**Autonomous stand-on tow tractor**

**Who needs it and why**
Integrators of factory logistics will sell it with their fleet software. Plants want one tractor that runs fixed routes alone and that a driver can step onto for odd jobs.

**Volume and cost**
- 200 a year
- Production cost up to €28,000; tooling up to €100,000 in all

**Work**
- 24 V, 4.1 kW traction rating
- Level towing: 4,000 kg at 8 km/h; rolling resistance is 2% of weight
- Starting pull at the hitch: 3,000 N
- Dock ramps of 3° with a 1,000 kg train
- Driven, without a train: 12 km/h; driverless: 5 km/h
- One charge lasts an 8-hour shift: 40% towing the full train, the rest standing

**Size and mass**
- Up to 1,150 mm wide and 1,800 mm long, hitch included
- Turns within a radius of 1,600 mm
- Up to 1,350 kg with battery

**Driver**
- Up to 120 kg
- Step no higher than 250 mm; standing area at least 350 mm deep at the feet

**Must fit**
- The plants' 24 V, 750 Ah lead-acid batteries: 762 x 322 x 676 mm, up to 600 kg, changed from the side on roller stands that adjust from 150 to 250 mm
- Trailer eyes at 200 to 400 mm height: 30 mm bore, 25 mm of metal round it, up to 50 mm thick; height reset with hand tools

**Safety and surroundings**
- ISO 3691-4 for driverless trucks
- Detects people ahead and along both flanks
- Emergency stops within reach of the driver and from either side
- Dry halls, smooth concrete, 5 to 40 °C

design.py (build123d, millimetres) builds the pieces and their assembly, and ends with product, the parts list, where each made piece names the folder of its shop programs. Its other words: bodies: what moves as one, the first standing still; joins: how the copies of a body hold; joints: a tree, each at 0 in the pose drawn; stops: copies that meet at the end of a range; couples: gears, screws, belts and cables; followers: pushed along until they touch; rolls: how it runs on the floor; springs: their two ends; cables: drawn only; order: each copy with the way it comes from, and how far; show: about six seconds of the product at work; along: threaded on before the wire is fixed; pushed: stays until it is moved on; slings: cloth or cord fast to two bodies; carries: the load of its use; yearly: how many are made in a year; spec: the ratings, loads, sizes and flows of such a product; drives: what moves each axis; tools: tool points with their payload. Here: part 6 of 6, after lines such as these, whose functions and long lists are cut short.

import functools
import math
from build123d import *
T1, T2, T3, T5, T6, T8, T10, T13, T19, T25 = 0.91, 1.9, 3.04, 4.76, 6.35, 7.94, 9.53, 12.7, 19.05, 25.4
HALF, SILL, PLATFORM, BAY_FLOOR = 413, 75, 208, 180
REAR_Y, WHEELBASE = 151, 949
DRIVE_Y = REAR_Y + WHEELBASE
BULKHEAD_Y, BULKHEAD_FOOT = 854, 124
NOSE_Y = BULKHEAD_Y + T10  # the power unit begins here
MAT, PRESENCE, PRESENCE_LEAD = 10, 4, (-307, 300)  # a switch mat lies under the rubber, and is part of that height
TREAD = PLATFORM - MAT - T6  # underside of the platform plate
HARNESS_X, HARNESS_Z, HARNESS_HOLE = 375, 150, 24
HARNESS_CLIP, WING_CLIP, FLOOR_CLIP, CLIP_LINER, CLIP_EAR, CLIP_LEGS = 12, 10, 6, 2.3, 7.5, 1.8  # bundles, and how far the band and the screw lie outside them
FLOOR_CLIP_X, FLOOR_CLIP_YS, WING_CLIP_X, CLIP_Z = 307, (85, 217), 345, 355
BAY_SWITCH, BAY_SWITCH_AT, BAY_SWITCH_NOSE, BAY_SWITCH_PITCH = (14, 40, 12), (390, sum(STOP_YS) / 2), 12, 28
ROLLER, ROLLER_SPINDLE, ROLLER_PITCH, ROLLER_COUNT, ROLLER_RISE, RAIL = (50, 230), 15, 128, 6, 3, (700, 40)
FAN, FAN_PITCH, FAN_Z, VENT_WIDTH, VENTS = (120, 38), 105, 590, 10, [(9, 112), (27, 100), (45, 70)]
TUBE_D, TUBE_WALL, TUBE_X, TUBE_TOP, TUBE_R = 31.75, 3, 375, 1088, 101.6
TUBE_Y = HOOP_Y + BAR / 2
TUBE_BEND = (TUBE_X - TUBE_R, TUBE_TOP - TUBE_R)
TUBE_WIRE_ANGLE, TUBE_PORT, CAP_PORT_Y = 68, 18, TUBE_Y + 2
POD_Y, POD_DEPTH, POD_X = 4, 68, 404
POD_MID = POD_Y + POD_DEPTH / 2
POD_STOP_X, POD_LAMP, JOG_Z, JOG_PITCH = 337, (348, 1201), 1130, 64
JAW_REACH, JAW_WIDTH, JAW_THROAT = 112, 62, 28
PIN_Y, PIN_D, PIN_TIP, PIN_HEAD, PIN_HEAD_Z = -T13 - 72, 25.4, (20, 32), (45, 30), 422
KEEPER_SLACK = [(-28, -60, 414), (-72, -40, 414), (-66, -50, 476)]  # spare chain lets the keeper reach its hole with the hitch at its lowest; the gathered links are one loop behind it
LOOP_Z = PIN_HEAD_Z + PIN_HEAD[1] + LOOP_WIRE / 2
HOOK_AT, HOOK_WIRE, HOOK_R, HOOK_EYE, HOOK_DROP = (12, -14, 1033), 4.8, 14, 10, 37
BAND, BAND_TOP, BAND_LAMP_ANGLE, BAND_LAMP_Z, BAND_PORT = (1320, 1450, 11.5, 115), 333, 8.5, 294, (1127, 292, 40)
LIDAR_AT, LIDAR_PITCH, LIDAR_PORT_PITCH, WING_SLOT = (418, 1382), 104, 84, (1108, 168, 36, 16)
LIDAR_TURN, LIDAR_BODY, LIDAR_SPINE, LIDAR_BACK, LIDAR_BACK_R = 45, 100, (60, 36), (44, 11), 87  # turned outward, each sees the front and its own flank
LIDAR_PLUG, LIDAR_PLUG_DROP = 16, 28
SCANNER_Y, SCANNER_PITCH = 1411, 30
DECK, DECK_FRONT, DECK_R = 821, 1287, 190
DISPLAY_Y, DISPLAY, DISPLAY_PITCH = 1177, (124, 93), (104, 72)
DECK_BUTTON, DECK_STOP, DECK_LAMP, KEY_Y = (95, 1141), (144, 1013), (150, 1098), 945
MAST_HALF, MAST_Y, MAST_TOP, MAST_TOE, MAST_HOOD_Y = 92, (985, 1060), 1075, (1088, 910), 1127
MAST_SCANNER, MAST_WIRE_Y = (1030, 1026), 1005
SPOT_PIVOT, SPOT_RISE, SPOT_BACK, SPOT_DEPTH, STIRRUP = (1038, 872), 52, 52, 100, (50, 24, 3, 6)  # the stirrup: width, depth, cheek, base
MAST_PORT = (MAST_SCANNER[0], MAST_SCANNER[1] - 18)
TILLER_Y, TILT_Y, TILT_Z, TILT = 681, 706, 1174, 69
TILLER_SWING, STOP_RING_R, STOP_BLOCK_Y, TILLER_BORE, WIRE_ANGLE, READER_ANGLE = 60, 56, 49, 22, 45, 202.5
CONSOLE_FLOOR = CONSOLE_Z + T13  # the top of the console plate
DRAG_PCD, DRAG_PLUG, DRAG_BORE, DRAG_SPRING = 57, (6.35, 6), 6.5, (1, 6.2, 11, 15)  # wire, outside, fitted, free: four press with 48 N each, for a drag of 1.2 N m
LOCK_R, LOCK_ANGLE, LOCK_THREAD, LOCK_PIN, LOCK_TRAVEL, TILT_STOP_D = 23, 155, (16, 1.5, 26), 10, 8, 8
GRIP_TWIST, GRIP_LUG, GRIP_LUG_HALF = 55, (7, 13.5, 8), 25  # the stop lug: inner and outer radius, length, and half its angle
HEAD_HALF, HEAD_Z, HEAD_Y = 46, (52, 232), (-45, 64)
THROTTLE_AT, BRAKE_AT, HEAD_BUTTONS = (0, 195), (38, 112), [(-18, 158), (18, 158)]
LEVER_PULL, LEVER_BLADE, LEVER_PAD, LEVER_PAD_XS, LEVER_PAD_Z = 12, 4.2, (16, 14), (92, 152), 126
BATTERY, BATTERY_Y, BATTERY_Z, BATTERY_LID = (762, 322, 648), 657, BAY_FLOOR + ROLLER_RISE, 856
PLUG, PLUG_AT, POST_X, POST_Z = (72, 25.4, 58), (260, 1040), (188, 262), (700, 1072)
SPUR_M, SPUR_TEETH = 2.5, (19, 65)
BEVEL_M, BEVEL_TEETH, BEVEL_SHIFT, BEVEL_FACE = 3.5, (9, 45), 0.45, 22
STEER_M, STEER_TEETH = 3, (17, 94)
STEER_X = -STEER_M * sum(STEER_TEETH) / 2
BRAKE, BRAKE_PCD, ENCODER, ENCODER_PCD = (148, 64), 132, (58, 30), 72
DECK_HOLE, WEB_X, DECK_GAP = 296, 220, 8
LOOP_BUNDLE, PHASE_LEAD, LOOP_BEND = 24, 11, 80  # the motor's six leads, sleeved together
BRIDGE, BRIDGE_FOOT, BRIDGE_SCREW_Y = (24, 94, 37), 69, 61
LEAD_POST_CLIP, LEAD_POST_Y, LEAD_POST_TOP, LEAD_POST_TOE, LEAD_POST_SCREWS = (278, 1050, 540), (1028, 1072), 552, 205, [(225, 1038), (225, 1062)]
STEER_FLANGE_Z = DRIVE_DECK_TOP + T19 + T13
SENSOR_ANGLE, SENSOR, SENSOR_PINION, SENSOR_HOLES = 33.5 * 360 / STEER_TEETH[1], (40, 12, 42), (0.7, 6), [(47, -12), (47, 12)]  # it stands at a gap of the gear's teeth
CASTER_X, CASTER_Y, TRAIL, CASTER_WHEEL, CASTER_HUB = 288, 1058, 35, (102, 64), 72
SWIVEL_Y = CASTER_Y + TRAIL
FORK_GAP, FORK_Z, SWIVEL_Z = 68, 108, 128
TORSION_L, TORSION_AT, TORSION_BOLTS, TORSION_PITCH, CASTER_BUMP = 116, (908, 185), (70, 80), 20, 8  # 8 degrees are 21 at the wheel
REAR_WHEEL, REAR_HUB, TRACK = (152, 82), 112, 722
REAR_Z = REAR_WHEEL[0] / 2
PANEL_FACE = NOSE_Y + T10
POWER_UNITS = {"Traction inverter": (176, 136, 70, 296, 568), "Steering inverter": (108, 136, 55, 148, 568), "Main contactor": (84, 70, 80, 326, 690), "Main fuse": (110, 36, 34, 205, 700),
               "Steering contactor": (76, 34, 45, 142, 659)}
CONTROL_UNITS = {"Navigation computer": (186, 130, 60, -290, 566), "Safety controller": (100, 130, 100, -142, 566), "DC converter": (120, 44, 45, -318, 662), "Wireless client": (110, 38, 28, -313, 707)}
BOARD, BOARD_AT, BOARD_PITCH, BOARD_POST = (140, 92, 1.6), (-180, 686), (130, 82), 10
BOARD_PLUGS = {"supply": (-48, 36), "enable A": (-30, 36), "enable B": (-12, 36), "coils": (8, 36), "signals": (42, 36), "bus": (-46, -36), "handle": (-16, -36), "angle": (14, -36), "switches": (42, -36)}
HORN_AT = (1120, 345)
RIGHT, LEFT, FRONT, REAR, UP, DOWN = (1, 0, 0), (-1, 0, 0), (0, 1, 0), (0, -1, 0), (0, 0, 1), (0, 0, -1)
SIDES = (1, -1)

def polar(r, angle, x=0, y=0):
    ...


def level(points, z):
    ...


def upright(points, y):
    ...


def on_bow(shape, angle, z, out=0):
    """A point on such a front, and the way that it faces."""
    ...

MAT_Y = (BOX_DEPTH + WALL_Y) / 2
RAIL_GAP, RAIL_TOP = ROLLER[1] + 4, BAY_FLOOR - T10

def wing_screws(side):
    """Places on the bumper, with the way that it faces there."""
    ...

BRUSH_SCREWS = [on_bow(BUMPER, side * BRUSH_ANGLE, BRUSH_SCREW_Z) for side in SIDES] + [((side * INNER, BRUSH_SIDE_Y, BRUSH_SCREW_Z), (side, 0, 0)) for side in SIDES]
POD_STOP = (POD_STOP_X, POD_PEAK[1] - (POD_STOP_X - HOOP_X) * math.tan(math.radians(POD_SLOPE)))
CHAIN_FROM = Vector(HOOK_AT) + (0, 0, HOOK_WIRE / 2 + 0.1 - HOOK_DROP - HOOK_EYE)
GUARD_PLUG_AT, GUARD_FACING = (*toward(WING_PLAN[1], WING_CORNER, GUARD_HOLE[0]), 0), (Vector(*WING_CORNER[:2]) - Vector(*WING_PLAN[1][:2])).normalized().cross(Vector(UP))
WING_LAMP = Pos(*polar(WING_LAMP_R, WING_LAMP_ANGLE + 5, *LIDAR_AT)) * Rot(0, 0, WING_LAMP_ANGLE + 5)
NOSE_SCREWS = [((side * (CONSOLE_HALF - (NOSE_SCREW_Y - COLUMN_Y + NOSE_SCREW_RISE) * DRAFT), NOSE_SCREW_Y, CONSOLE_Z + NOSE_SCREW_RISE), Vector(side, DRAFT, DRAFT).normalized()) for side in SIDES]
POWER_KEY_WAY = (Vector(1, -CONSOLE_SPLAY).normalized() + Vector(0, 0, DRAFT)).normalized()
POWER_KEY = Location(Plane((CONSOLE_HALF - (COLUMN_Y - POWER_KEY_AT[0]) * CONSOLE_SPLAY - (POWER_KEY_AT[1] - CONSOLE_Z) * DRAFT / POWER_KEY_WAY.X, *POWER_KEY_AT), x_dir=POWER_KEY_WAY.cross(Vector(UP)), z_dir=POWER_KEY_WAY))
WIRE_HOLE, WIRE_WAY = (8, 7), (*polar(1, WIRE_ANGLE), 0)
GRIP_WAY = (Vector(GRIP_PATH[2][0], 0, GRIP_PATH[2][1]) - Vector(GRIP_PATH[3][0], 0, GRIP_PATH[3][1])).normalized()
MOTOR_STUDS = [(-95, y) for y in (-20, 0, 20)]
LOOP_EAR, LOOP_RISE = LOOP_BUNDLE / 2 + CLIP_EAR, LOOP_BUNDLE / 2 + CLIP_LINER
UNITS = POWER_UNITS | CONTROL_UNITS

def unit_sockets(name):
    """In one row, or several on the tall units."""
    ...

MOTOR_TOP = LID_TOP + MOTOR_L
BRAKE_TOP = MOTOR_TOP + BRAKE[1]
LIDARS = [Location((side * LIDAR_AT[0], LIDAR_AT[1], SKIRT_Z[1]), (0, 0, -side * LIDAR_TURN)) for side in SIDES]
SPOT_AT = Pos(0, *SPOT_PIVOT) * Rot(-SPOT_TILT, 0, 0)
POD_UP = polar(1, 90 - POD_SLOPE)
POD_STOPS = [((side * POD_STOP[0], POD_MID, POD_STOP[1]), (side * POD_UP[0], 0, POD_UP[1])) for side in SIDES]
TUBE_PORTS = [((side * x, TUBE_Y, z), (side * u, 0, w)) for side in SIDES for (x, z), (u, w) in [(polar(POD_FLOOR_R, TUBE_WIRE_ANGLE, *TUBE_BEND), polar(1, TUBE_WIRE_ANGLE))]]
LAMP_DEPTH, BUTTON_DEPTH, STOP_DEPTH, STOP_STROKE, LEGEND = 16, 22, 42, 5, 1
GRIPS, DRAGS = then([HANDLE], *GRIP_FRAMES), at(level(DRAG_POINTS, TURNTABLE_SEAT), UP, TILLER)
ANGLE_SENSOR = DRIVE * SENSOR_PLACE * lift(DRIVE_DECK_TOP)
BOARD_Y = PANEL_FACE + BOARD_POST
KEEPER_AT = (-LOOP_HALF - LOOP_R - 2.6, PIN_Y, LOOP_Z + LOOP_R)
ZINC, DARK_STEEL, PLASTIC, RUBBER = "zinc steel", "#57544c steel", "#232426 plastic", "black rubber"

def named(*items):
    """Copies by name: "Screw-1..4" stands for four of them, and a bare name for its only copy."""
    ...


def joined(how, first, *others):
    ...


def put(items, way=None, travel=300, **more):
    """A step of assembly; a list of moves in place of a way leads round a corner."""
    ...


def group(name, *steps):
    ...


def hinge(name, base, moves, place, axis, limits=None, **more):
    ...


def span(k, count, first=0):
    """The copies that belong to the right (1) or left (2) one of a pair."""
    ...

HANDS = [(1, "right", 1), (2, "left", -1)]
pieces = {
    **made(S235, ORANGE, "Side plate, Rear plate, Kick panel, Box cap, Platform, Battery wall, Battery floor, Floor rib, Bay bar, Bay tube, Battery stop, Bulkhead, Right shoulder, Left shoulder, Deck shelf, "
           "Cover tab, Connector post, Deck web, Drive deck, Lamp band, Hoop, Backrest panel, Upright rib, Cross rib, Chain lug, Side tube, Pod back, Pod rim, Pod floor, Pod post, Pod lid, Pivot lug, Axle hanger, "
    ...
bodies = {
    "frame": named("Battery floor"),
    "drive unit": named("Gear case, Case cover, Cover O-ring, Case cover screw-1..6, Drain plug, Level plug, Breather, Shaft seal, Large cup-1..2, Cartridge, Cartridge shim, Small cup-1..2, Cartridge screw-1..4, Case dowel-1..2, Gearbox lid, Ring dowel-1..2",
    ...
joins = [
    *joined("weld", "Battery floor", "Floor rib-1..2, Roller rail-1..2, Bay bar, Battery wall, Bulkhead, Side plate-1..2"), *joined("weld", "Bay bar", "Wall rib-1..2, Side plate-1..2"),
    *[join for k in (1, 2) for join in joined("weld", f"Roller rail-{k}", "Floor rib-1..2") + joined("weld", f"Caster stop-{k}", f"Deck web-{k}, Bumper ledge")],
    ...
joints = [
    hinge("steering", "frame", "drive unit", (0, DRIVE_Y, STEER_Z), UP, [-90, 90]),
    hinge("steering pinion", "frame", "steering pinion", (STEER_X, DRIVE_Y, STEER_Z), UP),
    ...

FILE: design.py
for k, hand, side in HANDS:
    arm, fork, wheel, rear, grip = (f"{hand} {part}" for part in ("caster arm", "caster fork", "caster wheel", "rear wheel", "twist grip"))
    bodies[grip] = named(f"Twist grip-{k}, Grip pin-{k}")
    bodies[arm] = named(f"Torsion core-{k}, Caster arm-{k}, Arm screw-{span(k, 8)}, Cartridge-{k + 1}, Small cup-{span(k, 2, 2)}, Swivel washer-{span(k, 4)}, Swivel screw-{span(k, 4)}",
                        f"Cartridge shim-{k + 1}, Arm shim-{span(k, 2)}, Swivel cap-{k}")
    bodies[fork] = named(f"Kingpin-{k}, Swivel seal-{k}, Caster fork-{k}, Small cone-{span(k, 2, 2)}, Preload shim-{k + 1}, Small end washer-{k + 2}, Lock washer-{k + 2}, End screw-{k + 2}, Caster axle-{k}, Lock washer-{span(k, 2, 7)}",
                         *[f"{name}-{span(k, 2)}" for name in ("Caster bearing inner", "Caster shim", "Caster axle screw")])
    bodies[wheel] = named(f"Caster hub-{k}, Caster tyre-{k}, Caster bearing outer-{span(k, 2)}")
    bodies[rear] = named(f"Rear hub-{k}, Rear tyre-{k}, Rear bearing outer-{span(k, 2)}, Hub cap-{k}")
    joints += [hinge(f"{hand} caster spring", "frame", arm, (side * CASTER_X, *TORSION_AT), RIGHT, [0, CASTER_BUMP], holds_by=named(f"Torsion core-{k}, Torsion housing-{k}")),
               hinge(f"{hand} caster swivel", arm, fork, (side * CASTER_X, SWIVEL_Y, SWIVEL_Z), UP),
               hinge(wheel, fork, wheel, (side * CASTER_X, CASTER_Y, CASTER_WHEEL[0] / 2), LEFT), hinge(rear, "frame", rear, (side * TRACK / 2, REAR_Y, REAR_Z), LEFT),
               hinge(grip, "handle", grip, GRIPS[k - 1].position, (side * GRIP_WAY.X, 0, GRIP_WAY.Z), [-GRIP_TWIST, GRIP_TWIST])]
    joins += [*joined("weld", f"Pod back-{k}", f"Pod rim-{k}, Pod floor-{k}", *[f"Pod post-{k + 2 * n}" for n in range(3)]), *joined("weld", f"Pod floor-{k}", f"Side tube-{k}"), *joined("press", f"Side tube-{k}", f"Tube grommet-{k}"),
              *joined("weld", f"Wing top-{k}", f"Wing skirt-{k}, Wing tab-{span(k, 2)}"), *joined("weld", f"Wing guard-{k}", f"Wing floor-{k}, Wing tab-{span(k, 2)}"), *joined("weld", f"Caster fork-{k}", f"Kingpin-{k}"),
              *joined("press", f"Cartridge-{k + 1}", f"Small cup-{span(k, 2, 2)}"), *joined("press", f"Trailing arm-{k}", f"Pivot bush-{k}"),
              *joined("press", f"Caster hub-{k}", f"Caster bearing outer-{span(k, 2)}"), *joined("press", f"Rear hub-{k}", f"Rear bearing outer-{span(k, 2)}, Hub cap-{k}"),
              *joined("press", f"Caster arm-{k}", f"Swivel cap-{k}"), *joined("press", f"Kingpin-{k}", f"Swivel seal-{k}"), *joined("glue", f"Thumbwheel-{k}", f"Grip peg-{k}"), *joined("press", f"Twist grip-{k}", f"Grip pin-{k}"),
              *joined("press", f"Caster tyre-{k}", f"Caster hub-{k}"), *joined("press", f"Rear tyre-{k}", f"Rear hub-{k}"), *joined("press", f"Wing guard-{k}", f"Guard plug-{k}"),
              *joined("glue", "Lamp band", f"Cover washer-{2 * k - 1}"), *joined("glue", f"Cover tab-{k}", f"Cover washer-{2 * k}")]


def bearing(kind, n):
    return f"{kind} bearing inner-{n}, {kind} bearing outer-{n}"


def caster_steps(k, hand):
    a, b = 2 * k - 1, 2 * k
    return [group(f"{hand} caster wheel", put(f"Caster hub-{k}"), put(f"Caster tyre-{k}", RIGHT, 80), put(f"Caster axle-{k}", RIGHT, 80), put(bearing("Caster", a), RIGHT, 40), put(bearing("Caster", b), LEFT, 40),
                  put(f"Caster shim-{a}", RIGHT, 20), put(f"Caster shim-{b}", LEFT, 20)),
            group(f"{hand} caster", put(f"Cartridge-{k + 1}"), put(f"Small cup-{a + 2}", DOWN, 30), put(f"Small cup-{b + 2}", UP, 30), put(f"Cartridge shim-{k + 1}", UP, 30), put(f"Caster arm-{k}", UP, 120), put(f"Swivel washer-{span(k, 4)}", DOWN, 100), put(f"Swivel screw-{span(k, 4)}", DOWN, 120),
                  group(f"{hand} fork", put(f"Caster fork-{k}"), put(f"Kingpin-{k}", UP, 30), put(f"Swivel seal-{k}", UP, 110), put(f"Small cone-{a + 2}", UP, 110)), put(f"@{hand} fork", DOWN, 120), put(f"Small cone-{b + 2}", UP, 40),
                  put(f"Preload shim-{k + 1}", UP, 30), put(f"Small end washer-{k + 2}", UP, 30), put(f"Lock washer-{k + 2}", UP, 30), put(f"End screw-{k + 2}", UP, 40), put(f"Swivel cap-{k}", UP, 30),
                  put(f"@{hand} caster wheel", DOWN, 100),
                  put(f"Lock washer-{a + 7}", RIGHT, 40), put(f"Lock washer-{b + 7}", LEFT, 40), put(f"Caster axle screw-{a}", RIGHT, 60), put(f"Caster axle screw-{b}", LEFT, 60),
                  put(f"Torsion housing-{k}, Torsion core-{k}", REAR, 120), put(f"Arm shim-{span(k, 2)}", DOWN, 80), put(f"Arm screw-{span(a, 4)}", RIGHT, 50), put(f"Arm screw-{span(b, 4)}", LEFT, 50)),
            put(f"@{hand} caster", DOWN), put(f"Torsion screw-{4 * k - 3}, Torsion screw-{4 * k - 1}", [(0, -100, 0), ((3 - 2 * k) * 250, 0, 0)]),
            put(f"Torsion screw-{4 * k - 2}, Torsion screw-{4 * k}", [(0, -30, 0), (0, 0, -200)])]


def rear_wheel_steps(k, hand, side):
    out, inward = (side, 0, 0), (-side, 0, 0)
    return [put(f"Pivot bush-{k}", out, 150),
            group(f"{hand} rear wheel", put(f"Rear hub-{k}"), put(f"Rear tyre-{k}", out, 100), put(bearing("Rear", 2 * k - 1), inward, 40), put(f"Wheel spacer-{k}", out, 80), put(bearing("Rear", 2 * k), out, 50)),
            put(f"@{hand} rear wheel", out, 100), put(f"Small end washer-{k + 4}", out, 40), put(f"Lock washer-{k + 4}", out, 40), put(f"End screw-{k + 4}", out, 50), put(f"Hub cap-{k}", out, 30)]


def pod_steps(k, side):
    out, way = (side, 0, 0), Vector(POD_STOPS[k - 1][1])
    return [put(f"Tube grommet-{k}", [Vector(TUBE_PORTS[k - 1][1]) * 30, (0, 100, 0)]), put(f"Stop legend-{k}", way, 200), put(f"Stop body-{k}, Stop head-{k}", way, 200), put(f"Panel nut-{k}", [-way * 42, (0, 120, 0)]), put(f"Lamp body-{k}, Lamp lens-{k}", REAR, 40), put(f"Panel nut-{k + 2}", FRONT, 100),
            put(f"Jog switch-{k}", [(-side * 6, 0, 0), (0, 100, 0)]), put(f"Jog screw-{span(k, 2)}", out, 40)]


def wing_steps(k, hand, side):
    """The wing is welded and coated empty; lamp and lidar then go in from its open inner side."""
    front, inward = Vector(wing_screws(side)[2][1]), (-side * 170, -230, 0)
    return [group(f"{hand} wing", put(f"Wing top-{k}"), put(f"Wing skirt-{k}", DOWN, 50), put(f"Wing tab-{span(k, 2)}", DOWN, 50), put(f"Wing guard-{k}", DOWN, 100), put(f"Wing floor-{k}", DOWN, 30),
                  put(f"Wing lamp-{k}", [(0, 0, 10), inward, (0, 0, -120)]), put(f"Wing lamp screw-{span(k, 2)}", DOWN, 30), put(f"Safety lidar-{k}, Lidar window-{k}", [(0, 0, -14), inward, (0, 0, -200)]), put(f"Lidar screw-{span(k, 4)}", UP, 40),
                  put(f"Guard plug-{k}", (side * GUARD_FACING.X, GUARD_FACING.Y, 0), 30)),
            put(f"@{hand} wing", (side * 0.6, 0.8, 0)),
            *[put(f"Wing {name}-{span(n, 2)}", way, 200) for n, way in ((2 * k - 1, (side, 0, 0)), (2 * k, front)) for name in ("washer", "screw")]]


order = [
    put("Battery floor"), put("Bulkhead", FRONT), put("Roller rail-1..2", DOWN), put("Floor rib-1..2", DOWN), put("Bay tube-1..2", REAR, 450), put("Bay bar", UP), put("Wall rib-1..2", REAR), put("Battery wall", REAR), put("Gate lug-1..2", RIGHT), put("Gate lug-3..4", LEFT),
    put("Platform", REAR), put("Pivot lug-1..4, Axle hanger", DOWN), put("Tail rib-1..2", DOWN),
    put("Kick panel", REAR), put("Box cap", UP), put("Rear plate", REAR), put("Side plate", RIGHT), put("Side plate-2", LEFT), put("Connector post", UP), put("Column", UP), put("Cable duct, Column collar, Deck shelf-1..2, Cover tab-1..2", FRONT),
    put("Console plate", UP), put("Stop block", UP), put("Right shoulder", RIGHT), put("Left shoulder", LEFT), put("Bumper", FRONT), put("Bumper ledge", FRONT, 450), put("Deck web-1..2", FRONT, 500), put("Deck rail-1..2", FRONT, 500),
    put("Caster stop-1..2", [(0, 0, 100), (0, 450, 0)]), put("Lamp band", FRONT, 450),
    put("Hoop", REAR), put("Backrest panel", REAR), put("Upright rib-1..2, Chain lug", REAR), put("Cross rib", REAR), put("Side tube-1..2", REAR), put("Pod floor-1..2", REAR), put("Pod rim-1..2", REAR), put("Pod post-1..6", REAR), put("Pod back-1..2", REAR),

    put("Harness grommet-1..4", [(0, -30, 0), (0, 0, -120)]), put("Lead grommet", UP), put("Tube grommet-3..4", DOWN, 480), put("Wing grommet", [(-25, 0, 0), (0, 0, -150)]), put("Wing grommet-2", [(25, 0, 0), (0, 0, -150)]),
    put("Pod lead clip-1..4, Battery switch-1..2", DOWN, 150), put("Clip screw-1..4, Battery switch screw-1..4", DOWN, 150), put("Harness clip-1..2, Wing cable clip-1..2", FRONT, 550), put("Clip screw-5..8", FRONT, 550),
    put("Deck shim-1..8", UP, 100), put("Drive deck", [(0, 0, 20), (0, 500, 0)]), put("Drive deck washer-1..8", UP, 100), put("Drive deck screw-1..8", UP, 100),
    put("Axle buffer-1..6", DOWN, 200), group("rear axle", put("Axle beam"), put("Stub axle", RIGHT, 80), put("Stub axle-2", LEFT, 80), put("Trailing arm-1..2", FRONT, 50),  # welded and coated before the rest goes on
                                                 *[step for hand in HANDS for step in rear_wheel_steps(*hand)]),
    put("@rear axle", DOWN), put("Buffer screw-1..6", DOWN, 150), put("Pivot shim-1..4", DOWN, 120),
    put("Pivot screw", [(-80, 0, 0), (0, 0, -120)]), put("Pivot screw-2", [(80, 0, 0), (0, 0, -120)]), put("Pivot nut", [(25, 0, 0), (0, 0, -120)]), put("Pivot nut-2", [(-25, 0, 0), (0, 0, -120)]),
    *[step for k, hand, _ in HANDS for step in caster_steps(k, hand)],

    put("Heat spreader, Control panel", FRONT, 550), put("Panel screw-1..8", FRONT, 550), put(", ".join(POWER_UNITS), FRONT, 550), put("Unit screw-1..14", FRONT, 550), put("Fan", FRONT, 550), put("Fan screw-1..4", FRONT, 550),
    put("Board post-1..4", FRONT, 550), put("Vehicle board", FRONT, 550), put("Board screw-1..4", FRONT, 550), put("Horn", [(-55, 0, 0), (0, 0, 80), (0, 350, 0)]),

    group("drive unit", put("Gear case"), put("Large cup", LEFT, 160), put("Large cup-2", RIGHT, 180), put("Large cone", LEFT, 160), put("Shaft seal", LEFT, 160), put("Wheel shaft", LEFT), put("Large cone-2", RIGHT, 180),
          put("Crown shim", RIGHT, 150), put("Crown wheel", RIGHT, 150), put("Preload shim-4", RIGHT, 100), put("Large end washer", RIGHT, 100),
          put("Lock washer-7", RIGHT, 100), put("End screw-7", RIGHT, 120),
          group("pinion cartridge", put("Cartridge"), put("Small cup", DOWN, 30), put("Small cup-2", UP, 30), group("bevel pinion", put("Bevel pinion"), put("Small cone", UP, 140)), put("@bevel pinion", DOWN, 140),
                put("Small cone-2", UP, 60)),
          put("Cartridge shim", UP, 100), put("@pinion cartridge", UP, 200), put("Cartridge screw-1..4", UP, 100), put("Spur wheel", UP, 80), put("Preload shim", UP, 40), put("Small end washer", UP, 40), put("Lock washer", UP, 40), put("End screw", UP, 50),
          put("Case dowel-1..2", UP, 30), put("Level plug", FRONT, 40),
          group("case cover", put("Case cover"), put("Cover O-ring", LEFT, 20), put("Drain plug", RIGHT, 30)), put("@case cover", RIGHT, 100), put("Case cover screw-1..6", RIGHT, 100),
          put("Gearbox lid", UP, 60), put("Lid screw-1..8, Breather", UP, 60),
          group("slewing ring", put("Slewing inner ring, Slewing outer ring"), put("Ring dowel-1..2", DOWN, 30)), put("@slewing ring", UP, 100), put("Steering gear", UP, 100), put("Ring screw-1..10", UP, 100),
          group("motor", put("Motor stator, Motor rotor"), put("Motor pinion", DOWN, 50), put("Small end washer-2", DOWN, 20), put("Lock washer-2", DOWN, 20), put("End screw-2", DOWN, 40)),
          put("@motor", UP, 160), put("Motor screw-1..4", UP, 280),
          put("Brake body, Brake disc", UP, 120), put("Brake screw-1..3", UP, 120), put("Motor encoder", UP, 40), put("Encoder screw-1..2", UP, 50),
          group("drive wheel", put("Wheel hub"), put("Drive tyre", LEFT, 140)), put("@drive wheel", LEFT), put("Hub washer-1..6", LEFT, 200), put("Hub screw-1..6", LEFT, 220)),
    put("@drive unit", DOWN, 750), put("Slewing screw-1..10, Steering stop screw-1..2", UP, 700), put("Steering dog", UP, 700), put("Dog screw-1..2", UP, 700), put("Angle sensor, Angle pinion", UP, 700), put("Sensor screw-1..2", UP, 700),
    *[put(items, [(0, out, 0), (-15, 0, 0), (0, 550 - out, 0)]) for items, out in ((", ".join(CONTROL_UNITS), 40), ("Unit screw-15..26", 140))], put("Steering dowel-1..2", UP, 700), put("Steering spacer", UP, 700),
    group("steering gearmotor", put("Steering reducer, Steering output, Steering motor"), put("Steering plate", DOWN, 70), put("Reducer screw-1..4", DOWN, 70), put("Steering pinion", DOWN, 60), put("Pinion set screw", LEFT, 80)),
    put("@steering gearmotor", UP, 700), put("Steering plate screw-1..4", UP, 700),
    put("Lead bridge, Lead post", UP, 400), put("Bridge screw-1..2, Lead post screw-1..2", UP, 400), put("Loop clip", UP, 200), put("Clip screw-9", UP, 200), put("Loop clip-2", RIGHT, 200), put("Clip screw-10", RIGHT, 200),

    put("Tiller pedestal, Sensor reader", UP), put("Reader screw-1..2", UP), put("Console shell", UP), put("Console screw-1..2", DOWN, 60),
    put("Power key switch, Power key", POWER_KEY_WAY, 80), put("Panel nut-16", [POWER_KEY_WAY * -45, (0, 150, 0)]), put("Console nose", FRONT), *[put(f"Console nose screw-{k}", way, 350) for k, (_, way) in enumerate(NOSE_SCREWS, 1)],
    group("tiller", put("Turntable"), put("Knuckle", UP, 30), put("Knuckle screw-1..2", DOWN, 80), put("Tilt bush", RIGHT, 40), put("Tilt bush-2", LEFT, 40),
          put("Friction spring-1..4", DOWN, 40), put("Friction plug-1..4", DOWN, 40), put("Tiller bearing inner, Tiller bearing outer", DOWN, 50),
          put("Stop ring", DOWN, 30), put("Turntable screw-1..8", DOWN, 60), put("Sensor magnet", DOWN, 20),
          put("Handle", UP, 120), put("Tilt pin", RIGHT, 330), put("Tilt stop pin", LEFT, 230), put("Tilt lock body, Tilt lock pin", RIGHT, 230),
          group("head", put("Head front"), put("Push button-3..4", FRONT, 40), put("Panel nut-7..8", REAR, 90), put("Hall switch-1..2, Hall shaft-1..2", REAR, 90), put("Hall screw-1..8", REAR, 90),
                put("Thumbwheel, Brake lever", RIGHT, 40), put("Thumbwheel-2, Left brake lever", LEFT, 40), put("Spring pin-1..4", FRONT, 90), put("Grip peg", RIGHT, 120), put("Grip peg-2", LEFT, 120)),
          put("@head", FRONT, 150), put("Head rear", REAR, 100), put("Head screw-1..2, Head clamp screw-1..2", FRONT, 120),
          *[step for k, grip in enumerate(map(Plane, GRIPS), 1) for step in (put(f"Twist grip-{k}", grip.y_dir, 100), put(f"Grip spindle-{k}", grip.z_dir, 160), put(f"Grip pin-{k}", grip.y_dir, 40))]),
    put("@tiller", UP, 350), put("Pedestal screw-1..8", DOWN, 60),

    *[step for k, _, side in HANDS for step in pod_steps(k, side)], put("Pod lid-1..2", FRONT, 100), put("Pod lid screw-1..6", FRONT, 100),
    group("back pad", put("Pad board"), put("Back pad", FRONT, 30)), put("@back pad", FRONT, 100), put("Pad washer-1..4", REAR, 100), put("Pad screw-1..4", REAR, 120),
    *[put(layer, [(0, 0, 700), (900, 0, 0)]) for layer in ("Mat tape", "Presence mat", "Floor mat")], put("Knee pad, Pocket tape", REAR, 100), put("Manual pocket", REAR, 100), put("Tray mat", UP),

    group("deck", put("Top deck"), put("Display, Display glass", UP, 40), put("Display screw-1..4", DOWN, 40), put("Stop legend-3..4", UP, 30),
          put("Stop body-3..4, Stop head-3..4, Lamp body-3..4, Lamp lens-3..4, Push button-1..2, Key switch, Key blade", UP, 70), put("Panel nut-9..15", DOWN, 60),
          group("sensor bracket", put("Bracket foot"), put("Sensor bracket", UP, 30), put("Bracket hood", UP, 30), put("Bracket face", FRONT, 90),
                put("Scanner grommet", [(-30, 0, 0), (0, 0, -70), (0, 150, 0)]), put("Scanner grommet-2", [(30, 0, 0), (0, 0, -70), (0, 150, 0)]), put("Scanner, Scanner window", RIGHT, 30), put("Scanner-2, Scanner window-2", LEFT, 30),
                put("Scanner screw-1..2", [(-30, 0, 0), (0, 0, -70), (0, 150, 0)]), put("Scanner screw-3..4", [(30, 0, 0), (0, 0, -70), (0, 150, 0)])),
          put("@sensor bracket", UP, 80), put("Bracket screw-1..2", UP), put("Bracket screw-3..4, Deck grommet", [(0, 0, 60), (0, 350, 0)]),
          group("spot lamp", put("Spot stirrup, Spot lamp, Spot lens-1..2"), put("Spot pivot screw", RIGHT, 40), put("Spot pivot screw-2", LEFT, 40)),
          put("@spot lamp", [(0, 0, 15), (0, 350, 0)]), put("Spot lamp screw-1..2", DOWN, 40)),
    put("@deck", FRONT, 550), put("Deck screw-1..4", UP, 620),
    *[step for k, _, side in HANDS for way in [Vector(on_bow(BAND, side * BAND_LAMP_ANGLE, 0)[1])] for step in (put(f"Lamp body-{k + 4}, Lamp lens-{k + 4}", way, 100), put(f"Panel nut-{k + 4}", [-way * 12, (-side * 40, 0, 0), (0, 0, 80), (0, 150, 0)]))],
    put("Floor brush", DOWN, 120), *[put(f"Brush screw-{k}", way, 60) for k, (_, way) in enumerate(BRUSH_SCREWS, 1)], *[step for hand in HANDS for step in wing_steps(*hand)],
    put("Nose grommet-2", FRONT, 200), group("nose", put("Nose bracket"), put("Nose gusset", RIGHT, 30), put("Nose gusset-2", LEFT, 30)), put("@nose", FRONT, 200), put("Cable hood", FRONT, 200),
    put("Nose grommet", [(0, 0, 20), (0, 150, 0)]), put("Nose screw-1..2, Hood screw-1..2", FRONT, 200), put("Scanner-3, Scanner window-3", FRONT, 150), put("Scanner screw-5..6", UP, 1300),
    put("Cover washer-1..2", RIGHT, 130), put("Cover washer-3..4", LEFT, 130), put("Service cover", FRONT, 560), put("Cover screw-1..2", RIGHT, 130), put("Cover screw-3..4", LEFT, 130),

    put("Nut plate", DOWN, 340), group("hitch", put("Hitch plate"), put("Coupler", REAR, 30)), put("@hitch", REAR, 60), put("Hitch washer-1..4", REAR, 130), put("Hitch screw-1..4", REAR, 180),
    group("hitch pin", put("Pin loop"), put("Pin keeper", along="Pin loop-1"), put("Pin head", DOWN, 80), put("Hitch pin", DOWN, 100)), put("@hitch pin", UP, 250), put("Split ring", in_place="opened"),
    put("S hook", turn={"at": list(HOOK_AT), "axis": list(FRONT), "angle": 100}, way=[(0, 0, 8), (0, -60, 0)]), put("Chain", in_place="threaded"),
    put(f"Battery roller-1..{ROLLER_COUNT}", [(0, 0, 120), (900, 0, 0)]), put("Battery spacer-1..2", RIGHT, 900), put("Spacer sleeve-1..4", [(0, 40, 0), (900, 0, 0)]), put("Spacer screw-1..4", [(0, 40, 0), (900, 0, 0)]),
    put("Truck connector", UP, 400), put("Connector screw-1..2", REAR, 100), put("Battery tray, Battery cell-1..12, Battery lid, Battery tag", RIGHT, 920), put("Battery stop", RIGHT, 140), put("Battery stop-2", LEFT, 140),
    put("Battery stop screw-1..4", UP, 1250), put("Battery gate", RIGHT, 140), put("Battery gate-2", LEFT, 140), put("Gate screw-1..4", RIGHT, 100), put("Gate screw-5..8", LEFT, 100), put("Battery plug", RIGHT),
]


def cable(d, finish, *corners):
    """A lead round its corners, each bent to 3.5 diameters or to its fourth number. A name among them is the body that carries those after it."""
    body, stations, radii = "frame", [], []
    for corner in corners:
        if isinstance(corner, str):
            body = corner
        else:
            x, y, z, *bend = corner
            stations.append((body, Vector(x, y, z)))
            radii += bend or [3.5 * d]
    runs = [b - a for (_, a), (_, b) in zip(stations, stations[1:])]
    legs = [0, *[r * math.tan(math.radians(a.get_angle(b)) / 2) for r, a, b in zip(radii[1:], runs, runs[1:])], 0]
    points = []
    for (start, a), (end, b), run, first, last in zip(stations, stations[1:], runs, legs, legs[1:]):
        way, fit = run.normalized(), min(1, run.length / max(first + last, 1))
        points += [(start, a + way * first * fit, way), (end, b - way * last * fit, way)][:1 if first + last > run.length - 1 and last else 2]
    return {"d": d, "finish": finish, "through": [[body, [round(v, 1) for v in p], [round(v, 3) for v in way]] for body, p, way in points]}


def into(name, k, y):
    """The last two corners of a lead to a unit's terminal, or to a plug of the board."""
    if name == "board":
        x, face, z = BOARD_AT[0] - BOARD_PLUGS[k][0], BOARD_Y + BOARD[2], BOARD_AT[1] + BOARD_PLUGS[k][1]
    else:
        (*_, depth, left, up), (across, rise) = UNITS[name], unit_sockets(name)[k]
        x, face, z = left + across, PANEL_FACE + depth + 8, up + rise
    return (x, y, z), (x, face, z)


def out_of(name, k, y):
    return into(name, k, y)[::-1]


def across(z):
    """The lane from right to left, between the column and the motor."""
    return (95, 972, z), (-95, 972, z)


def on_side(side, *corners):
    return [(side * x, y, z) for x, y, z in corners]


def from_pod(side):
    bend = [polar(TUBE_R, angle, *TUBE_BEND) for angle in (TUBE_WIRE_ANGLE, 45, 22)]
    return on_side(side, (POD_STOP[0] - 41 * POD_UP[0], POD_MID, POD_STOP[1] - 41 * POD_UP[1]), (300, POD_MID, 1202), *upright([polar(TUBE_R + 45, TUBE_WIRE_ANGLE, *TUBE_BEND), *bend], TUBE_Y), (TUBE_X, TUBE_Y, TUBE_BEND[1]))


def through_clip(x, d):
    """Up the bulkhead, through one of its clips."""
    return [(x, NOSE_Y + d / 2 + CLIP_LINER, CLIP_Z + rise) for rise in (-25, 35)]


def under_battery(side, dy, dz):
    """Through the bulkhead's grommet, and up through its clip."""
    x, z = side * HARNESS_X, HARNESS_Z + dz
    return (x, 800, z), (x, 890 + dy, z), (x, 890 + dy, 260), *[(x, y + dy, z) for x, y, z in through_clip(x, HARNESS_CLIP)], (x, 1003 + dy, 460 - dy)


def under_floor(side):
    """A pod's lead goes down its own end of the rear box, far from the hitch's nut plate, and through the clips that keep it off the rear wheel."""
    z = TREAD - FLOOR_CLIP / 2 - CLIP_LINER
    return *on_side(side, (TUBE_X, TUBE_Y, 480), (FLOOR_CLIP_X, TUBE_Y, 380), (FLOOR_CLIP_X, TUBE_Y, z), (FLOOR_CLIP_X, 250, z), (HARNESS_X, 420, HARNESS_Z + 3)), *under_battery(side, -3, 3)


def from_bay_switch(side):
    x, y, z = BAY_SWITCH_AT[0], BAY_SWITCH_AT[1] + BAY_SWITCH[1] / 2, RAIL_TOP - BAY_SWITCH[2] / 2
    return *on_side(side, (x, y, z), (x, y + 15, z)), *[(x + side * 2.5, y, z) for x, y, z in under_battery(side, 2, -2)]


BUNDLE_Z = BRAKE_TOP + BRIDGE[2] + LOOP_RISE
LOOP_CORNERS = [(-22, DRIVE_Y, BUNDLE_Z), (16, DRIVE_Y, BUNDLE_Z), (100, 1126, 738), (225, 1225, 680), *[(LEAD_POST_CLIP[0], LEAD_POST_CLIP[1] + dy, LEAD_POST_CLIP[2]) for dy in (100, -20)]]


def in_loop(r, angle):
    """A lead's way in the sleeved loop, so far off its middle: from the clip on the steering axis to the clip on the post."""
    off, corners, at = Vector(0, *polar(r, angle)), [], [Vector(p) for p in LOOP_CORNERS]
    ways = [(b - a).normalized() for a, b in zip(at, at[1:])]
    for p, a, b in zip(at, [ways[0], *ways], [*ways, ways[-1]]):
        lean = off.dot(b) / (1 + a.dot(b))
        corners.append((*(p + off - a * lean), LOOP_BEND))
        off -= (a + b) * lean
    return corners[0][:3], corners[1], "frame", *corners[2:-1], corners[-1][:3]


def phase_lead(stud, angle, terminal):
    loop, x, y = in_loop(PHASE_LEAD / math.sqrt(3), angle), stud[0], DRIVE_Y + stud[1]
    return cable(PHASE_LEAD, MINUS, "drive unit", (x, y, MOTOR_TOP), (x, y, loop[0][2]), *loop, *into(TRACTION, terminal, 972))


def from_encoder(side):
    x, z = -ENCODER[0] / 2 - 12, BRAKE_TOP + 18
    return "drive unit", *[(u, DRIVE_Y + side * v, w) for u, v, w in ((x, 2.5, z), (x - 24, 2.5, z), (-72, 46, z + 14), (-50, 32, BUNDLE_Z + 14))], *in_loop(9.5, 90 - side * 60)


def from_wing(side, dy):
    y, z = WING_SLOT[0] + dy, WING_SLOT[1]
    return on_side(side, (414, y + 60, z), (414, y, z), (374, y, z), (374 + dy / 2, 914, z + 10), (374 + dy / 2, 914, 255), *through_clip(WING_CLIP_X + 0.3 * dy - 0.5, WING_CLIP), (374 + dy / 2, 1030, 440))


def from_power_key(dy, x):
    """Down the column."""
    end = (POWER_KEY * Pos(-dy, 0, -STOP_DEPTH)).position
    return end, (x, end.Y, end.Z), (x, 866, end.Z), (x, 876, 676), (x, 935, 676)


def from_lidar(side):
    """From the angle plug, round the back of the bracket."""
    return *[(LIDARS[side < 0] * Pos(side * x, -(LIDAR_BODY + LIDAR_PLUG) / 2, -LIDAR_PLUG_DROP)).position for x in (LIDAR_PLUG / 2, 50)], *from_wing(side, 8)


TRACTION, STEERING, CONTACTOR, FUSE, STEERING_CONTACTOR, COMPUTER, SAFETY, CONVERTER, WIRELESS = UNITS
PLUS, MINUS, SIGNAL = "#b01c18 rubber", RUBBER, "#4a4c50 rubber"
PLUG_Y, CELL_TOP, CONSOLE_WIRE_Z = BULKHEAD_Y - T10 - PLUG[1] / 2, BATTERY_Z + BATTERY[2] + 4, CONSOLE_FLOOR + WIRE_HOLE[1]
PLUG_ENDS, PLUG_POLES = [PLUG_AT[0] + side * (PLUG[0] - 6) for side in SIDES], [PLUG_AT[1] + side * 12.7 for side in SIDES]  # minus is the upper pole

# Rails
#   Steering, 24 V, 50 A: from the battery through its own fuse and contactor to the steering inverter, on 6 mm2. The safety controller drops that contactor only once the wheel stands still.
#   Key, 24 V, 15 A: control fuse to the DC converter, and through the console's key and the deck's mode key to its enable and to both inverters' key inputs, which keep their logic alive and precharge their capacitors.
#   Steady 24 V, 10 A: from the converter to the board, the computer, the safety controller, their sensors and the fan; 195 W with all on. 5 V, 0.5 A: on the board, for the Hall sensors.
#   Enable, 24 V, 3 A: feeds the brake and main contactor coils through the safety controller's relays A and B, each on a cable and plug of its own; the board reads back both. Both coils have a fast clamp.
# Stop chain: a stop button, a lidar's protective field, a missing battery stop, an empty platform in manual mode or an occupied one in automatic mode opens both relays and the traction inverter's
#   torque-off input. The brake closes, steering and encoders stay alive, and the contactors' mirror contacts must report open before a restart. A lidar's warning field only makes the computer brake with the motor.
# Creep: in manual mode, from standstill and with the platform empty, one jog button held on both its channels mutes the mat, and nothing else. The relays close, the wheel is steered straight, and the
#   tractor moves that button's way at 1.5 km/h. Letting go, a second button, 2 km/h on the encoder or 10 degrees on the angle sensor opens the relays again, as does the rest of the stop chain.
# Cornering: in every mode the inverter holds the speed to 0.2 g sideways: 14.2 km/h up to 7 degrees of steering, 6.9 at 30 and 4.9 at 90; the steering waits until the speed has fallen. The safety
#   controller checks encoder against angle sensor, and stops at 0.25 g. With a rider, a rear wheel lifts at 0.37 g; the outer caster then adds more roll stiffness than the lean takes away.
# Safety controller: four stop buttons, both lidars, the key's two mode contacts, the presence mat, both jog switches, both battery switches, the motor encoder's second output and the angle sensor. It switches
#   the lidars' fields with speed and steering, limits automatic travel to 6.5 km/h and lights the pod lamps; it puts mode, wheel angle and the jog command on CAN, and the lidars' scans on Ethernet to the computer.
# Traction motor and its encoder: traction inverter, on three phase leads and the encoder lead. Brake and main contactor: the board's coil outputs. The drive unit's six leads are flexible ones, sleeved together and
#   clipped on the steering axis and on the post; the 490 between the clips is free, and bends to no less than 75 over the whole steering range, so that no terminal moves or takes a pull.
# Steering motor: steering inverter, on 3 x 6 mm2, with a lead of its own for its encoder. Handle switches and tiller sensor: the board's inputs, down the column. Scanners, display and wireless client: computer.
# Horn, spot lamp, deck and band lamps, left and right turn lamps: the board's signal outputs. CAN joins board, inverters, safety controller and computer. Signal cables hold their own return core.
cables = [
    cable(11, MINUS, (323, BATTERY_Y + 48, CELL_TOP), (323, BATTERY_Y + 48, 900), (378, 770, 985), (384, PLUG_Y, PLUG_POLES[0]), (PLUG_ENDS[0], PLUG_Y, PLUG_POLES[0])),
    cable(11, PLUS, (345, BATTERY_Y + 48, CELL_TOP), (345, BATTERY_Y + 48, 875), (366, 790, 935), (366, PLUG_Y, PLUG_POLES[1]), (PLUG_ENDS[0], PLUG_Y, PLUG_POLES[1])),
    cable(11, MINUS, (PLUG_ENDS[1], PLUG_Y, PLUG_POLES[0]), (125, PLUG_Y, PLUG_POLES[0]), (125, 897, 930), (190, 897, 838), (362, 897, 838), (362, 893, 746), (368, 1030, 730), *into(TRACTION, 2, 1030)),
    cable(11, PLUS, (PLUG_ENDS[1], PLUG_Y, PLUG_POLES[1]), (145, PLUG_Y, PLUG_POLES[1]), (145, 880, 930), (205, 880, 842), (325, 882, 842), (325, 889, 746), (310, 975, 746), *into(FUSE, 2, 975)),
    cable(11, PLUS, *out_of(FUSE, 3, 1002), *into(CONTACTOR, 0, 1002)),
    cable(11, PLUS, *out_of(CONTACTOR, 2, 1002), *into(TRACTION, 3, 1002)),
    cable(6, PLUS, *out_of(FUSE, 1, 958), *into(STEERING_CONTACTOR, 2, 958)),
    cable(6, PLUS, *out_of(STEERING_CONTACTOR, 0, 990), *into(STEERING, 1, 990)),
    cable(6, MINUS, *out_of(TRACTION, 2, 976), (220, 976, 570), *into(STEERING, 0, 976)),
    *[phase_lead(*lead) for lead in zip(MOTOR_STUDS, (210, 90, 330), (4, 6, 5))],
    cable(5, SIGNAL, *from_encoder(-1), (280, 1004, 575), *into(TRACTION, 1, 980)),
    cable(5, SIGNAL, "drive unit", (-46, DRIVE_Y + 20, BRAKE_TOP), (-46, DRIVE_Y + 12, BUNDLE_Z - 12), *in_loop(9.5, 270), (266, 1004, 508), *across(508), (-85, 950, 720), *into("board", "coils", 950)),
    cable(4, SIGNAL, *out_of(CONTACTOR, 1, 980), (280, 980, 668), *across(668), *into("board", "coils", 945)),
    cable(13, MINUS, *out_of(STEERING, 2, 990), (60, 955, 625), (-60, 955, 660), (STEER_X, 990, STEER_FLANGE_Z + 200), (STEER_X, DRIVE_Y - 60, STEER_FLANGE_Z + 200)),
    cable(5, SIGNAL, *out_of(STEERING, 4, 964), (100, 964, 650), (-80, 964, 650), (STEER_X + 15, 1005, STEER_FLANGE_Z + 212), (STEER_X + 15, DRIVE_Y - 60, STEER_FLANGE_Z + 212)),
    cable(5, SIGNAL, ANGLE_SENSOR.position + (0, 0, SENSOR[2]), ANGLE_SENSOR.position + (0, 0, 90), (-250, 1180, 560), (-250, 1016, 566), *into(SAFETY, 9, 1016)),
    cable(5, SIGNAL, *from_encoder(1), (288, 1002, 500), *across(500), (-95, 1010, 530), *into(SAFETY, 10, 1010)),
    cable(4, SIGNAL, (*PRESENCE_LEAD, TREAD - T6), (*PRESENCE_LEAD, 160), (2.5 - HARNESS_X, 420, HARNESS_Z - 2), *[(x + 2.5, y, z) for x, y, z in under_battery(-1, 2, -2)], (-250, 1008, 560), *into(SAFETY, 8, 1008)),
    cable(4, SIGNAL, *from_bay_switch(1), (220, 985, 488), *across(488), (-88, 1022, 520), (-88, 1022, 600), *into(SAFETY, 18, 1022)),
    cable(4, SIGNAL, *from_bay_switch(-1), (-260, 1022, 560), *into(SAFETY, 17, 1022)),
    cable(4, PLUS, *out_of(FUSE, 0, 972), *across(702), (-260, 960, 690), *into(CONVERTER, 0, 960)),
    cable(4, PLUS, *from_power_key(5, 24), *into(FUSE, 0, 940)),
    cable(4, PLUS, *from_power_key(-5, 14), (0, KEY_Y, 745), (0, KEY_Y, DECK - STOP_DEPTH)),
    cable(4, PLUS, (-6, KEY_Y, DECK - STOP_DEPTH), (-6, KEY_Y, 755), (-250, 955, 745), *into(CONVERTER, 0, 955)),
    cable(4, PLUS, (6, KEY_Y, DECK - STOP_DEPTH), (6, KEY_Y, 752), (270, 990, 735), (340, 990, 620), *into(TRACTION, 7, 990)),
    cable(4, PLUS, *out_of(TRACTION, 7, 970), (338, 966, 516), (200, 960, 516), *into(STEERING, 5, 960)),
    cable(5, SIGNAL, (0, KEY_Y + 6, DECK - STOP_DEPTH), (0, KEY_Y + 6, 735), (-92, 1000, 620), *into(SAFETY, 15, 1000)),
    cable(4, MINUS, *out_of(TRACTION, 2, 970), (230, 972, 660), *across(660), (-260, 965, 680), *into(CONVERTER, 0, 965)),
    cable(5, SIGNAL, *out_of(CONVERTER, 3, 950), *into("board", "supply", 950)),
    cable(5, SIGNAL, *out_of(CONVERTER, 1, 965), *into(COMPUTER, 0, 965)),
    cable(5, SIGNAL, *out_of(CONVERTER, 2, 1002), *into(SAFETY, 0, 1002)),
    cable(5, SIGNAL, *out_of(SAFETY, 1, 1002), *into("board", "enable A", 1002)),
    cable(5, SIGNAL, *out_of(SAFETY, 16, 1008), *into("board", "enable B", 1008)),
    cable(5, SIGNAL, *out_of(TRACTION, 7, 996), (220, 996, 490), *across(492), (-95, 1000, 500), *into(SAFETY, 13, 1000)),
    cable(5, SIGNAL, *out_of(STEERING_CONTACTOR, 1, 950), *across(652), (-95, 1004, 560), *into(SAFETY, 14, 1004)),
    cable(4, SIGNAL, *out_of(CONTACTOR, 1, 986), (270, 986, 656), *across(656), (-92, 1008, 560), *into(SAFETY, 14, 1008)),
    cable(4, SIGNAL, *out_of(SAFETY, 11, 1014), *into("board", "bus", 1014)),
    cable(5, SIGNAL, *out_of(SAFETY, 12, 1002), *into(COMPUTER, 4, 1002)),
    cable(4, SIGNAL, *out_of(CONVERTER, 4, 945), (-100, 945, 640), (-40, 930, 642), (-40, NOSE_Y + FAN[1], 642)),
    cable(4, SIGNAL, *out_of(TRACTION, 0, 968), *into(STEERING, 3, 968)),
    cable(4, SIGNAL, *out_of(TRACTION, 0, 972), (200, 972, 676), *across(676), *into("board", "bus", 935)),
    cable(4, SIGNAL, *out_of("board", "bus", 960), (-225, 960, 654), *into(COMPUTER, 3, 960)),
    cable(4, SIGNAL, *out_of(WIRELESS, 0, 975), *into(COMPUTER, 1, 975)),
    cable(4, SIGNAL, (0, DISPLAY_Y, DECK - 20), (0, DISPLAY_Y, 782), (-230, 1140, 756), *into(COMPUTER, 2, 1010)),

    cable(5, MINUS, "handle", (0, TILT_Y - 14, TILT_Z + 188), (0, TILT_Y - 33, TILT_Z + 188), (0, TILT_Y - 28, TILT_Z + 40), "tiller", (0, 652, 1190), (0, 652, 1156), (-4, 677, 1141),
          "frame", *level([polar(r, WIRE_ANGLE, 0, TILLER_Y) for r in (-5.7, 46)] + [(32, 790), (0, 835), (0, 872)], CONSOLE_WIRE_Z), (0, 876, 662), (0, 925, 662), *into("board", "handle", 925)),
    cable(4, SIGNAL, "handle", (0, TILT_Y + 34, TILT_Z + 127), (0, TILT_Y + 34, TILT_Z + 195), (0, TILT_Y + 14, TILT_Z + 195)),
    *[cable(4, SIGNAL, "handle", (x, TILT_Y + HEAD_Y[1] - BUTTON_DEPTH, TILT_Z + z), (x / 2, TILT_Y + 4, TILT_Z + z), (x / 2, TILT_Y + 4, TILT_Z + 180)) for x, z in HEAD_BUTTONS],
    cable(4, SIGNAL, *level([polar(r, READER_ANGLE, 0, TILLER_Y) for r in (37, 55)] + [(-54, 712), (-25, 740), (-20, 872)], CONSOLE_WIRE_Z), (-20, 876, 670), (-20, 918, 670), *into("board", "angle", 918)),

    cable(6, SIGNAL, *from_pod(1), *under_floor(1), (225, 978, 500), *across(522), (-92, 1003, 545), *into(SAFETY, 4, 1003)),
    cable(6, SIGNAL, *from_pod(-1), *under_floor(-1), (-250, 1003, 532), *into(SAFETY, 5, 1003)),
    *[cable(4, SIGNAL, *on_side(side, *run, (300, POD_MID, 1200), (POD_STOP[0] - 41 * POD_UP[0], POD_MID, POD_STOP[1] - 41 * POD_UP[1]))) for side in SIDES
      for run in ([(POD_LAMP[0], POD_Y + LAMP_DEPTH, POD_LAMP[1]), (POD_LAMP[0], POD_MID, POD_LAMP[1]), (320, POD_MID, 1180)], [(POD_X - T2 - 26, POD_MID, JOG_Z), (330, POD_MID, JOG_Z)])],
    cable(4, SIGNAL, (*DECK_STOP, DECK + LEGEND - STOP_DEPTH), (*DECK_STOP, 766), (130, 960, 766), *across(720), *into(SAFETY, 3, 1002)),
    cable(4, SIGNAL, (-DECK_STOP[0], DECK_STOP[1], DECK + LEGEND - STOP_DEPTH), (-DECK_STOP[0], DECK_STOP[1], 740), *into(SAFETY, 2, 1013)),
    *[cable(4, SIGNAL, *on_side(side, (*place, DECK - depth), (*place, 785), (100, 960, 785), (80, 935, 735)), *into("board", plug, 940)) for side in SIDES
      for place, depth, plug in ((DECK_BUTTON, BUTTON_DEPTH, "switches"), (DECK_LAMP, LAMP_DEPTH, "signals"))],
    *[cable(4, SIGNAL, *on_side(side, (MAST_HALF, *MAST_PORT), (72, *MAST_PORT), (74, 998, 975), (74, 998, 845), (7, MAST_WIRE_Y, 845), (7, MAST_WIRE_Y, 790)),
            (-95, 980, 750), (-250, 990, 700), *into(COMPUTER, 6 + side, 990)) for side in SIDES],
    cable(4, SIGNAL, (SPOT_AT * Pos(0, 12 - SPOT_BACK, SPOT_RISE - 29)).position, (0, MAST_WIRE_Y, 860), (0, MAST_WIRE_Y, 780), (-95, 965, 742), *into("board", "signals", 930)),
    cable(6, SIGNAL, *from_lidar(1), (385, 1020, 640), (220, 1010, 640), *across(642), *into(SAFETY, 7, 1005)),
    cable(6, SIGNAL, *from_lidar(-1), (-250, 1012, 515), *into(SAFETY, 6, 1012)),
    *[cable(4, SIGNAL, *on_side(side, (*tuple((WING_LAMP * Pos(-11, 0)).position)[:2], 100), (420, 1380, 100)), *from_wing(side, -8), *on_side(side, (390, 1015, 682)), *(across(684) if side > 0 else ()), *into("board", "signals", 960)) for side in SIDES],
    *[cable(4, SIGNAL, *[on_bow(BAND, side * BAND_LAMP_ANGLE, BAND_LAMP_Z, -depth)[0] for depth in (LAMP_DEPTH, 32)], *on_side(side, (335, 1268, 320), (345, 1180, 480), (375, 1050, 700)), *(across(692) if side > 0 else ()), *into("board", "signals", 966)) for side in SIDES],
    cable(4, SIGNAL, (0, SCANNER_Y - 30, 108), (0, 1366, 108), (0, 1375, 132), (0, 1375, 170), (0, 1372, 225), (0, 1310, 225), (-280, 1240, 225), (-290, 1225, 490), *into(COMPUTER, 6, 1020)),
    cable(4, SIGNAL, (-WEB_X - T13 - 32, *HORN_AT), (-300, *HORN_AT), (-300, 1040, 690), *into("board", "signals", 972)),
    cable(4, ZINC, CHAIN_FROM + (-4, 0, 0), (2, -30, 760), "hitch pin", (-18, PIN_Y + 8, LOOP_Z + 40), *KEEPER_SLACK, Vector(KEEPER_AT) + (0, 9, 0)),  # the keeper's own light chain
]

product = {
    "name": "Automated stand-on tow tractor",
    "yearly": 200,
    "pieces": pieces,
    "bodies": bodies,
    "joins": joins,
    "joints": joints,

    "stops": [*[{"joint": "handle steering", "at": side * TILLER_SWING, "between": named("Stop ring, Stop block")} for side in SIDES],
              *[{"joint": "handle tilt", "at": angle, "between": named("Tilt stop pin, Knuckle")} for angle in (0, TILT)],
              {"joint": "hitch height", "at": -70, "between": named("Hitch screw-2, Rear plate")}, {"joint": "hitch height", "at": 152, "between": named("Hitch screw, Rear plate")},
              *[{"joint": f"{hand} caster spring", "at": angle, "between": named(f"Caster arm-{k}, {stop}-{k}")} for k, hand, _ in HANDS for angle, stop in ((0, "Torsion housing"), (CASTER_BUMP, "Caster stop"))],
              *[{"joint": f"{hand} twist grip", "at": side * GRIP_TWIST, "between": named(f"Twist grip-{k}, Handle")} for k, hand, _ in HANDS for side in SIDES],
              *[{"joint": "brake levers", "at": LEVER_PULL, "between": named(lever, "Handle")} for lever in ("Brake lever", "Left brake lever")],
              {"joint": "hitch pin", "at": 0, "between": named("Hitch pin, Coupler")}],
    "couples": [{"follows": "steering pinion", "drive": "steering", "ratio": -STEER_TEETH[1] / STEER_TEETH[0], "between": named("Steering pinion, Steering gear")},
                {"follows": "angle pinion", "drive": "steering", "ratio": -STEER_TEETH[1] / STEER_TEETH[0], "between": named("Angle pinion, Steering gear")},
                {"follows": "pinion shaft", "drive": "drive wheel", "ratio": BEVEL_TEETH[1] / BEVEL_TEETH[0], "between": named("Bevel pinion, Crown wheel")},
                {"follows": "motor rotor", "drive": "pinion shaft", "ratio": -SPUR_TEETH[1] / SPUR_TEETH[0], "between": named("Motor pinion, Spur wheel")}],
    "followers": [{"joint": f"{hand} twist grip", "between": named(f"Twist grip-{k}, Grip peg-{k}"), "pushed": True} for k, hand, _ in HANDS],
    "springs": [{"copy": f"Friction spring-{k}", **{end: ["tiller", list(place.position + (0, 0, DRAG_PLUG[1] + z))] for end, z in (("from", 0), ("to", DRAG_SPRING[2]))}} for k, place in enumerate(DRAGS, 1)],
    "drives": [{"joint": "drive wheel", "by": named("Motor stator, Motor rotor"), "rated": 170, "peak": 510, "speed": 1482, "brake": True},
               {"joint": "steering", "by": named("Steering reducer, Steering output"), "rated": 260, "peak": 520, "speed": 90}],
    "tools": [{"on": "Platform-1", "at": [0, MAT_Y, PLATFORM], "payload_kg": 120}],
    "rolls": {"along": list(FRONT), "wheels": [["drive wheel", "Drive tyre-1"], *[[f"{hand} {kind.lower()} wheel", f"{kind} tyre-{k}"] for k, hand, _ in HANDS for kind in ("Caster", "Rear")]]},
    "slings": [["Chain-1", "frame", "hitch pin"]],
    "cables": cables,
    "order": order,
    "show": [{"move": {"hitch pin": 110}, "seconds": 0.5}, {"move": {"hitch pin": 0, "tilt lock": LOCK_TRAVEL}, "seconds": 0.5}, {"move": {"handle tilt": TILT}, "seconds": 0.7}, {"move": {"tilt lock": 0, "thumbwheels": -25}, "seconds": 0.3},
             {"light": True, "seconds": 0.2}, {"move": {"roll": 900}, "seconds": 2},
             {"move": {"thumbwheels": 0, "brake levers": LEVER_PULL}, "seconds": 0.3}, {"move": {"steering": 80, "handle steering": 50, "right caster swivel": 60, "left caster swivel": 85}, "seconds": 0.9},
             {"move": {"steering": -80, "handle steering": -50, "right caster swivel": -85, "left caster swivel": -60}, "seconds": 1.8},
             {"move": {"steering": 0, "handle steering": 0, "right caster swivel": 0, "left caster swivel": 0, "brake levers": 0}, "seconds": 0.9}],
    "carries": [{"on": ["Floor mat-1"], "newtons": 1200}, {"on": named(f"Battery roller-1..{ROLLER_COUNT}"), "newtons": 6670}, {"on": ["Hitch pin-1"], "newtons": 3340, "way": list(REAR)}],
    "spec": {"size": [1014, 1472 + T13 + JAW_REACH, 1406], "grams": 565000 + 576000, "volts": 24, "watts": 4100, "run_hours": 8},
}
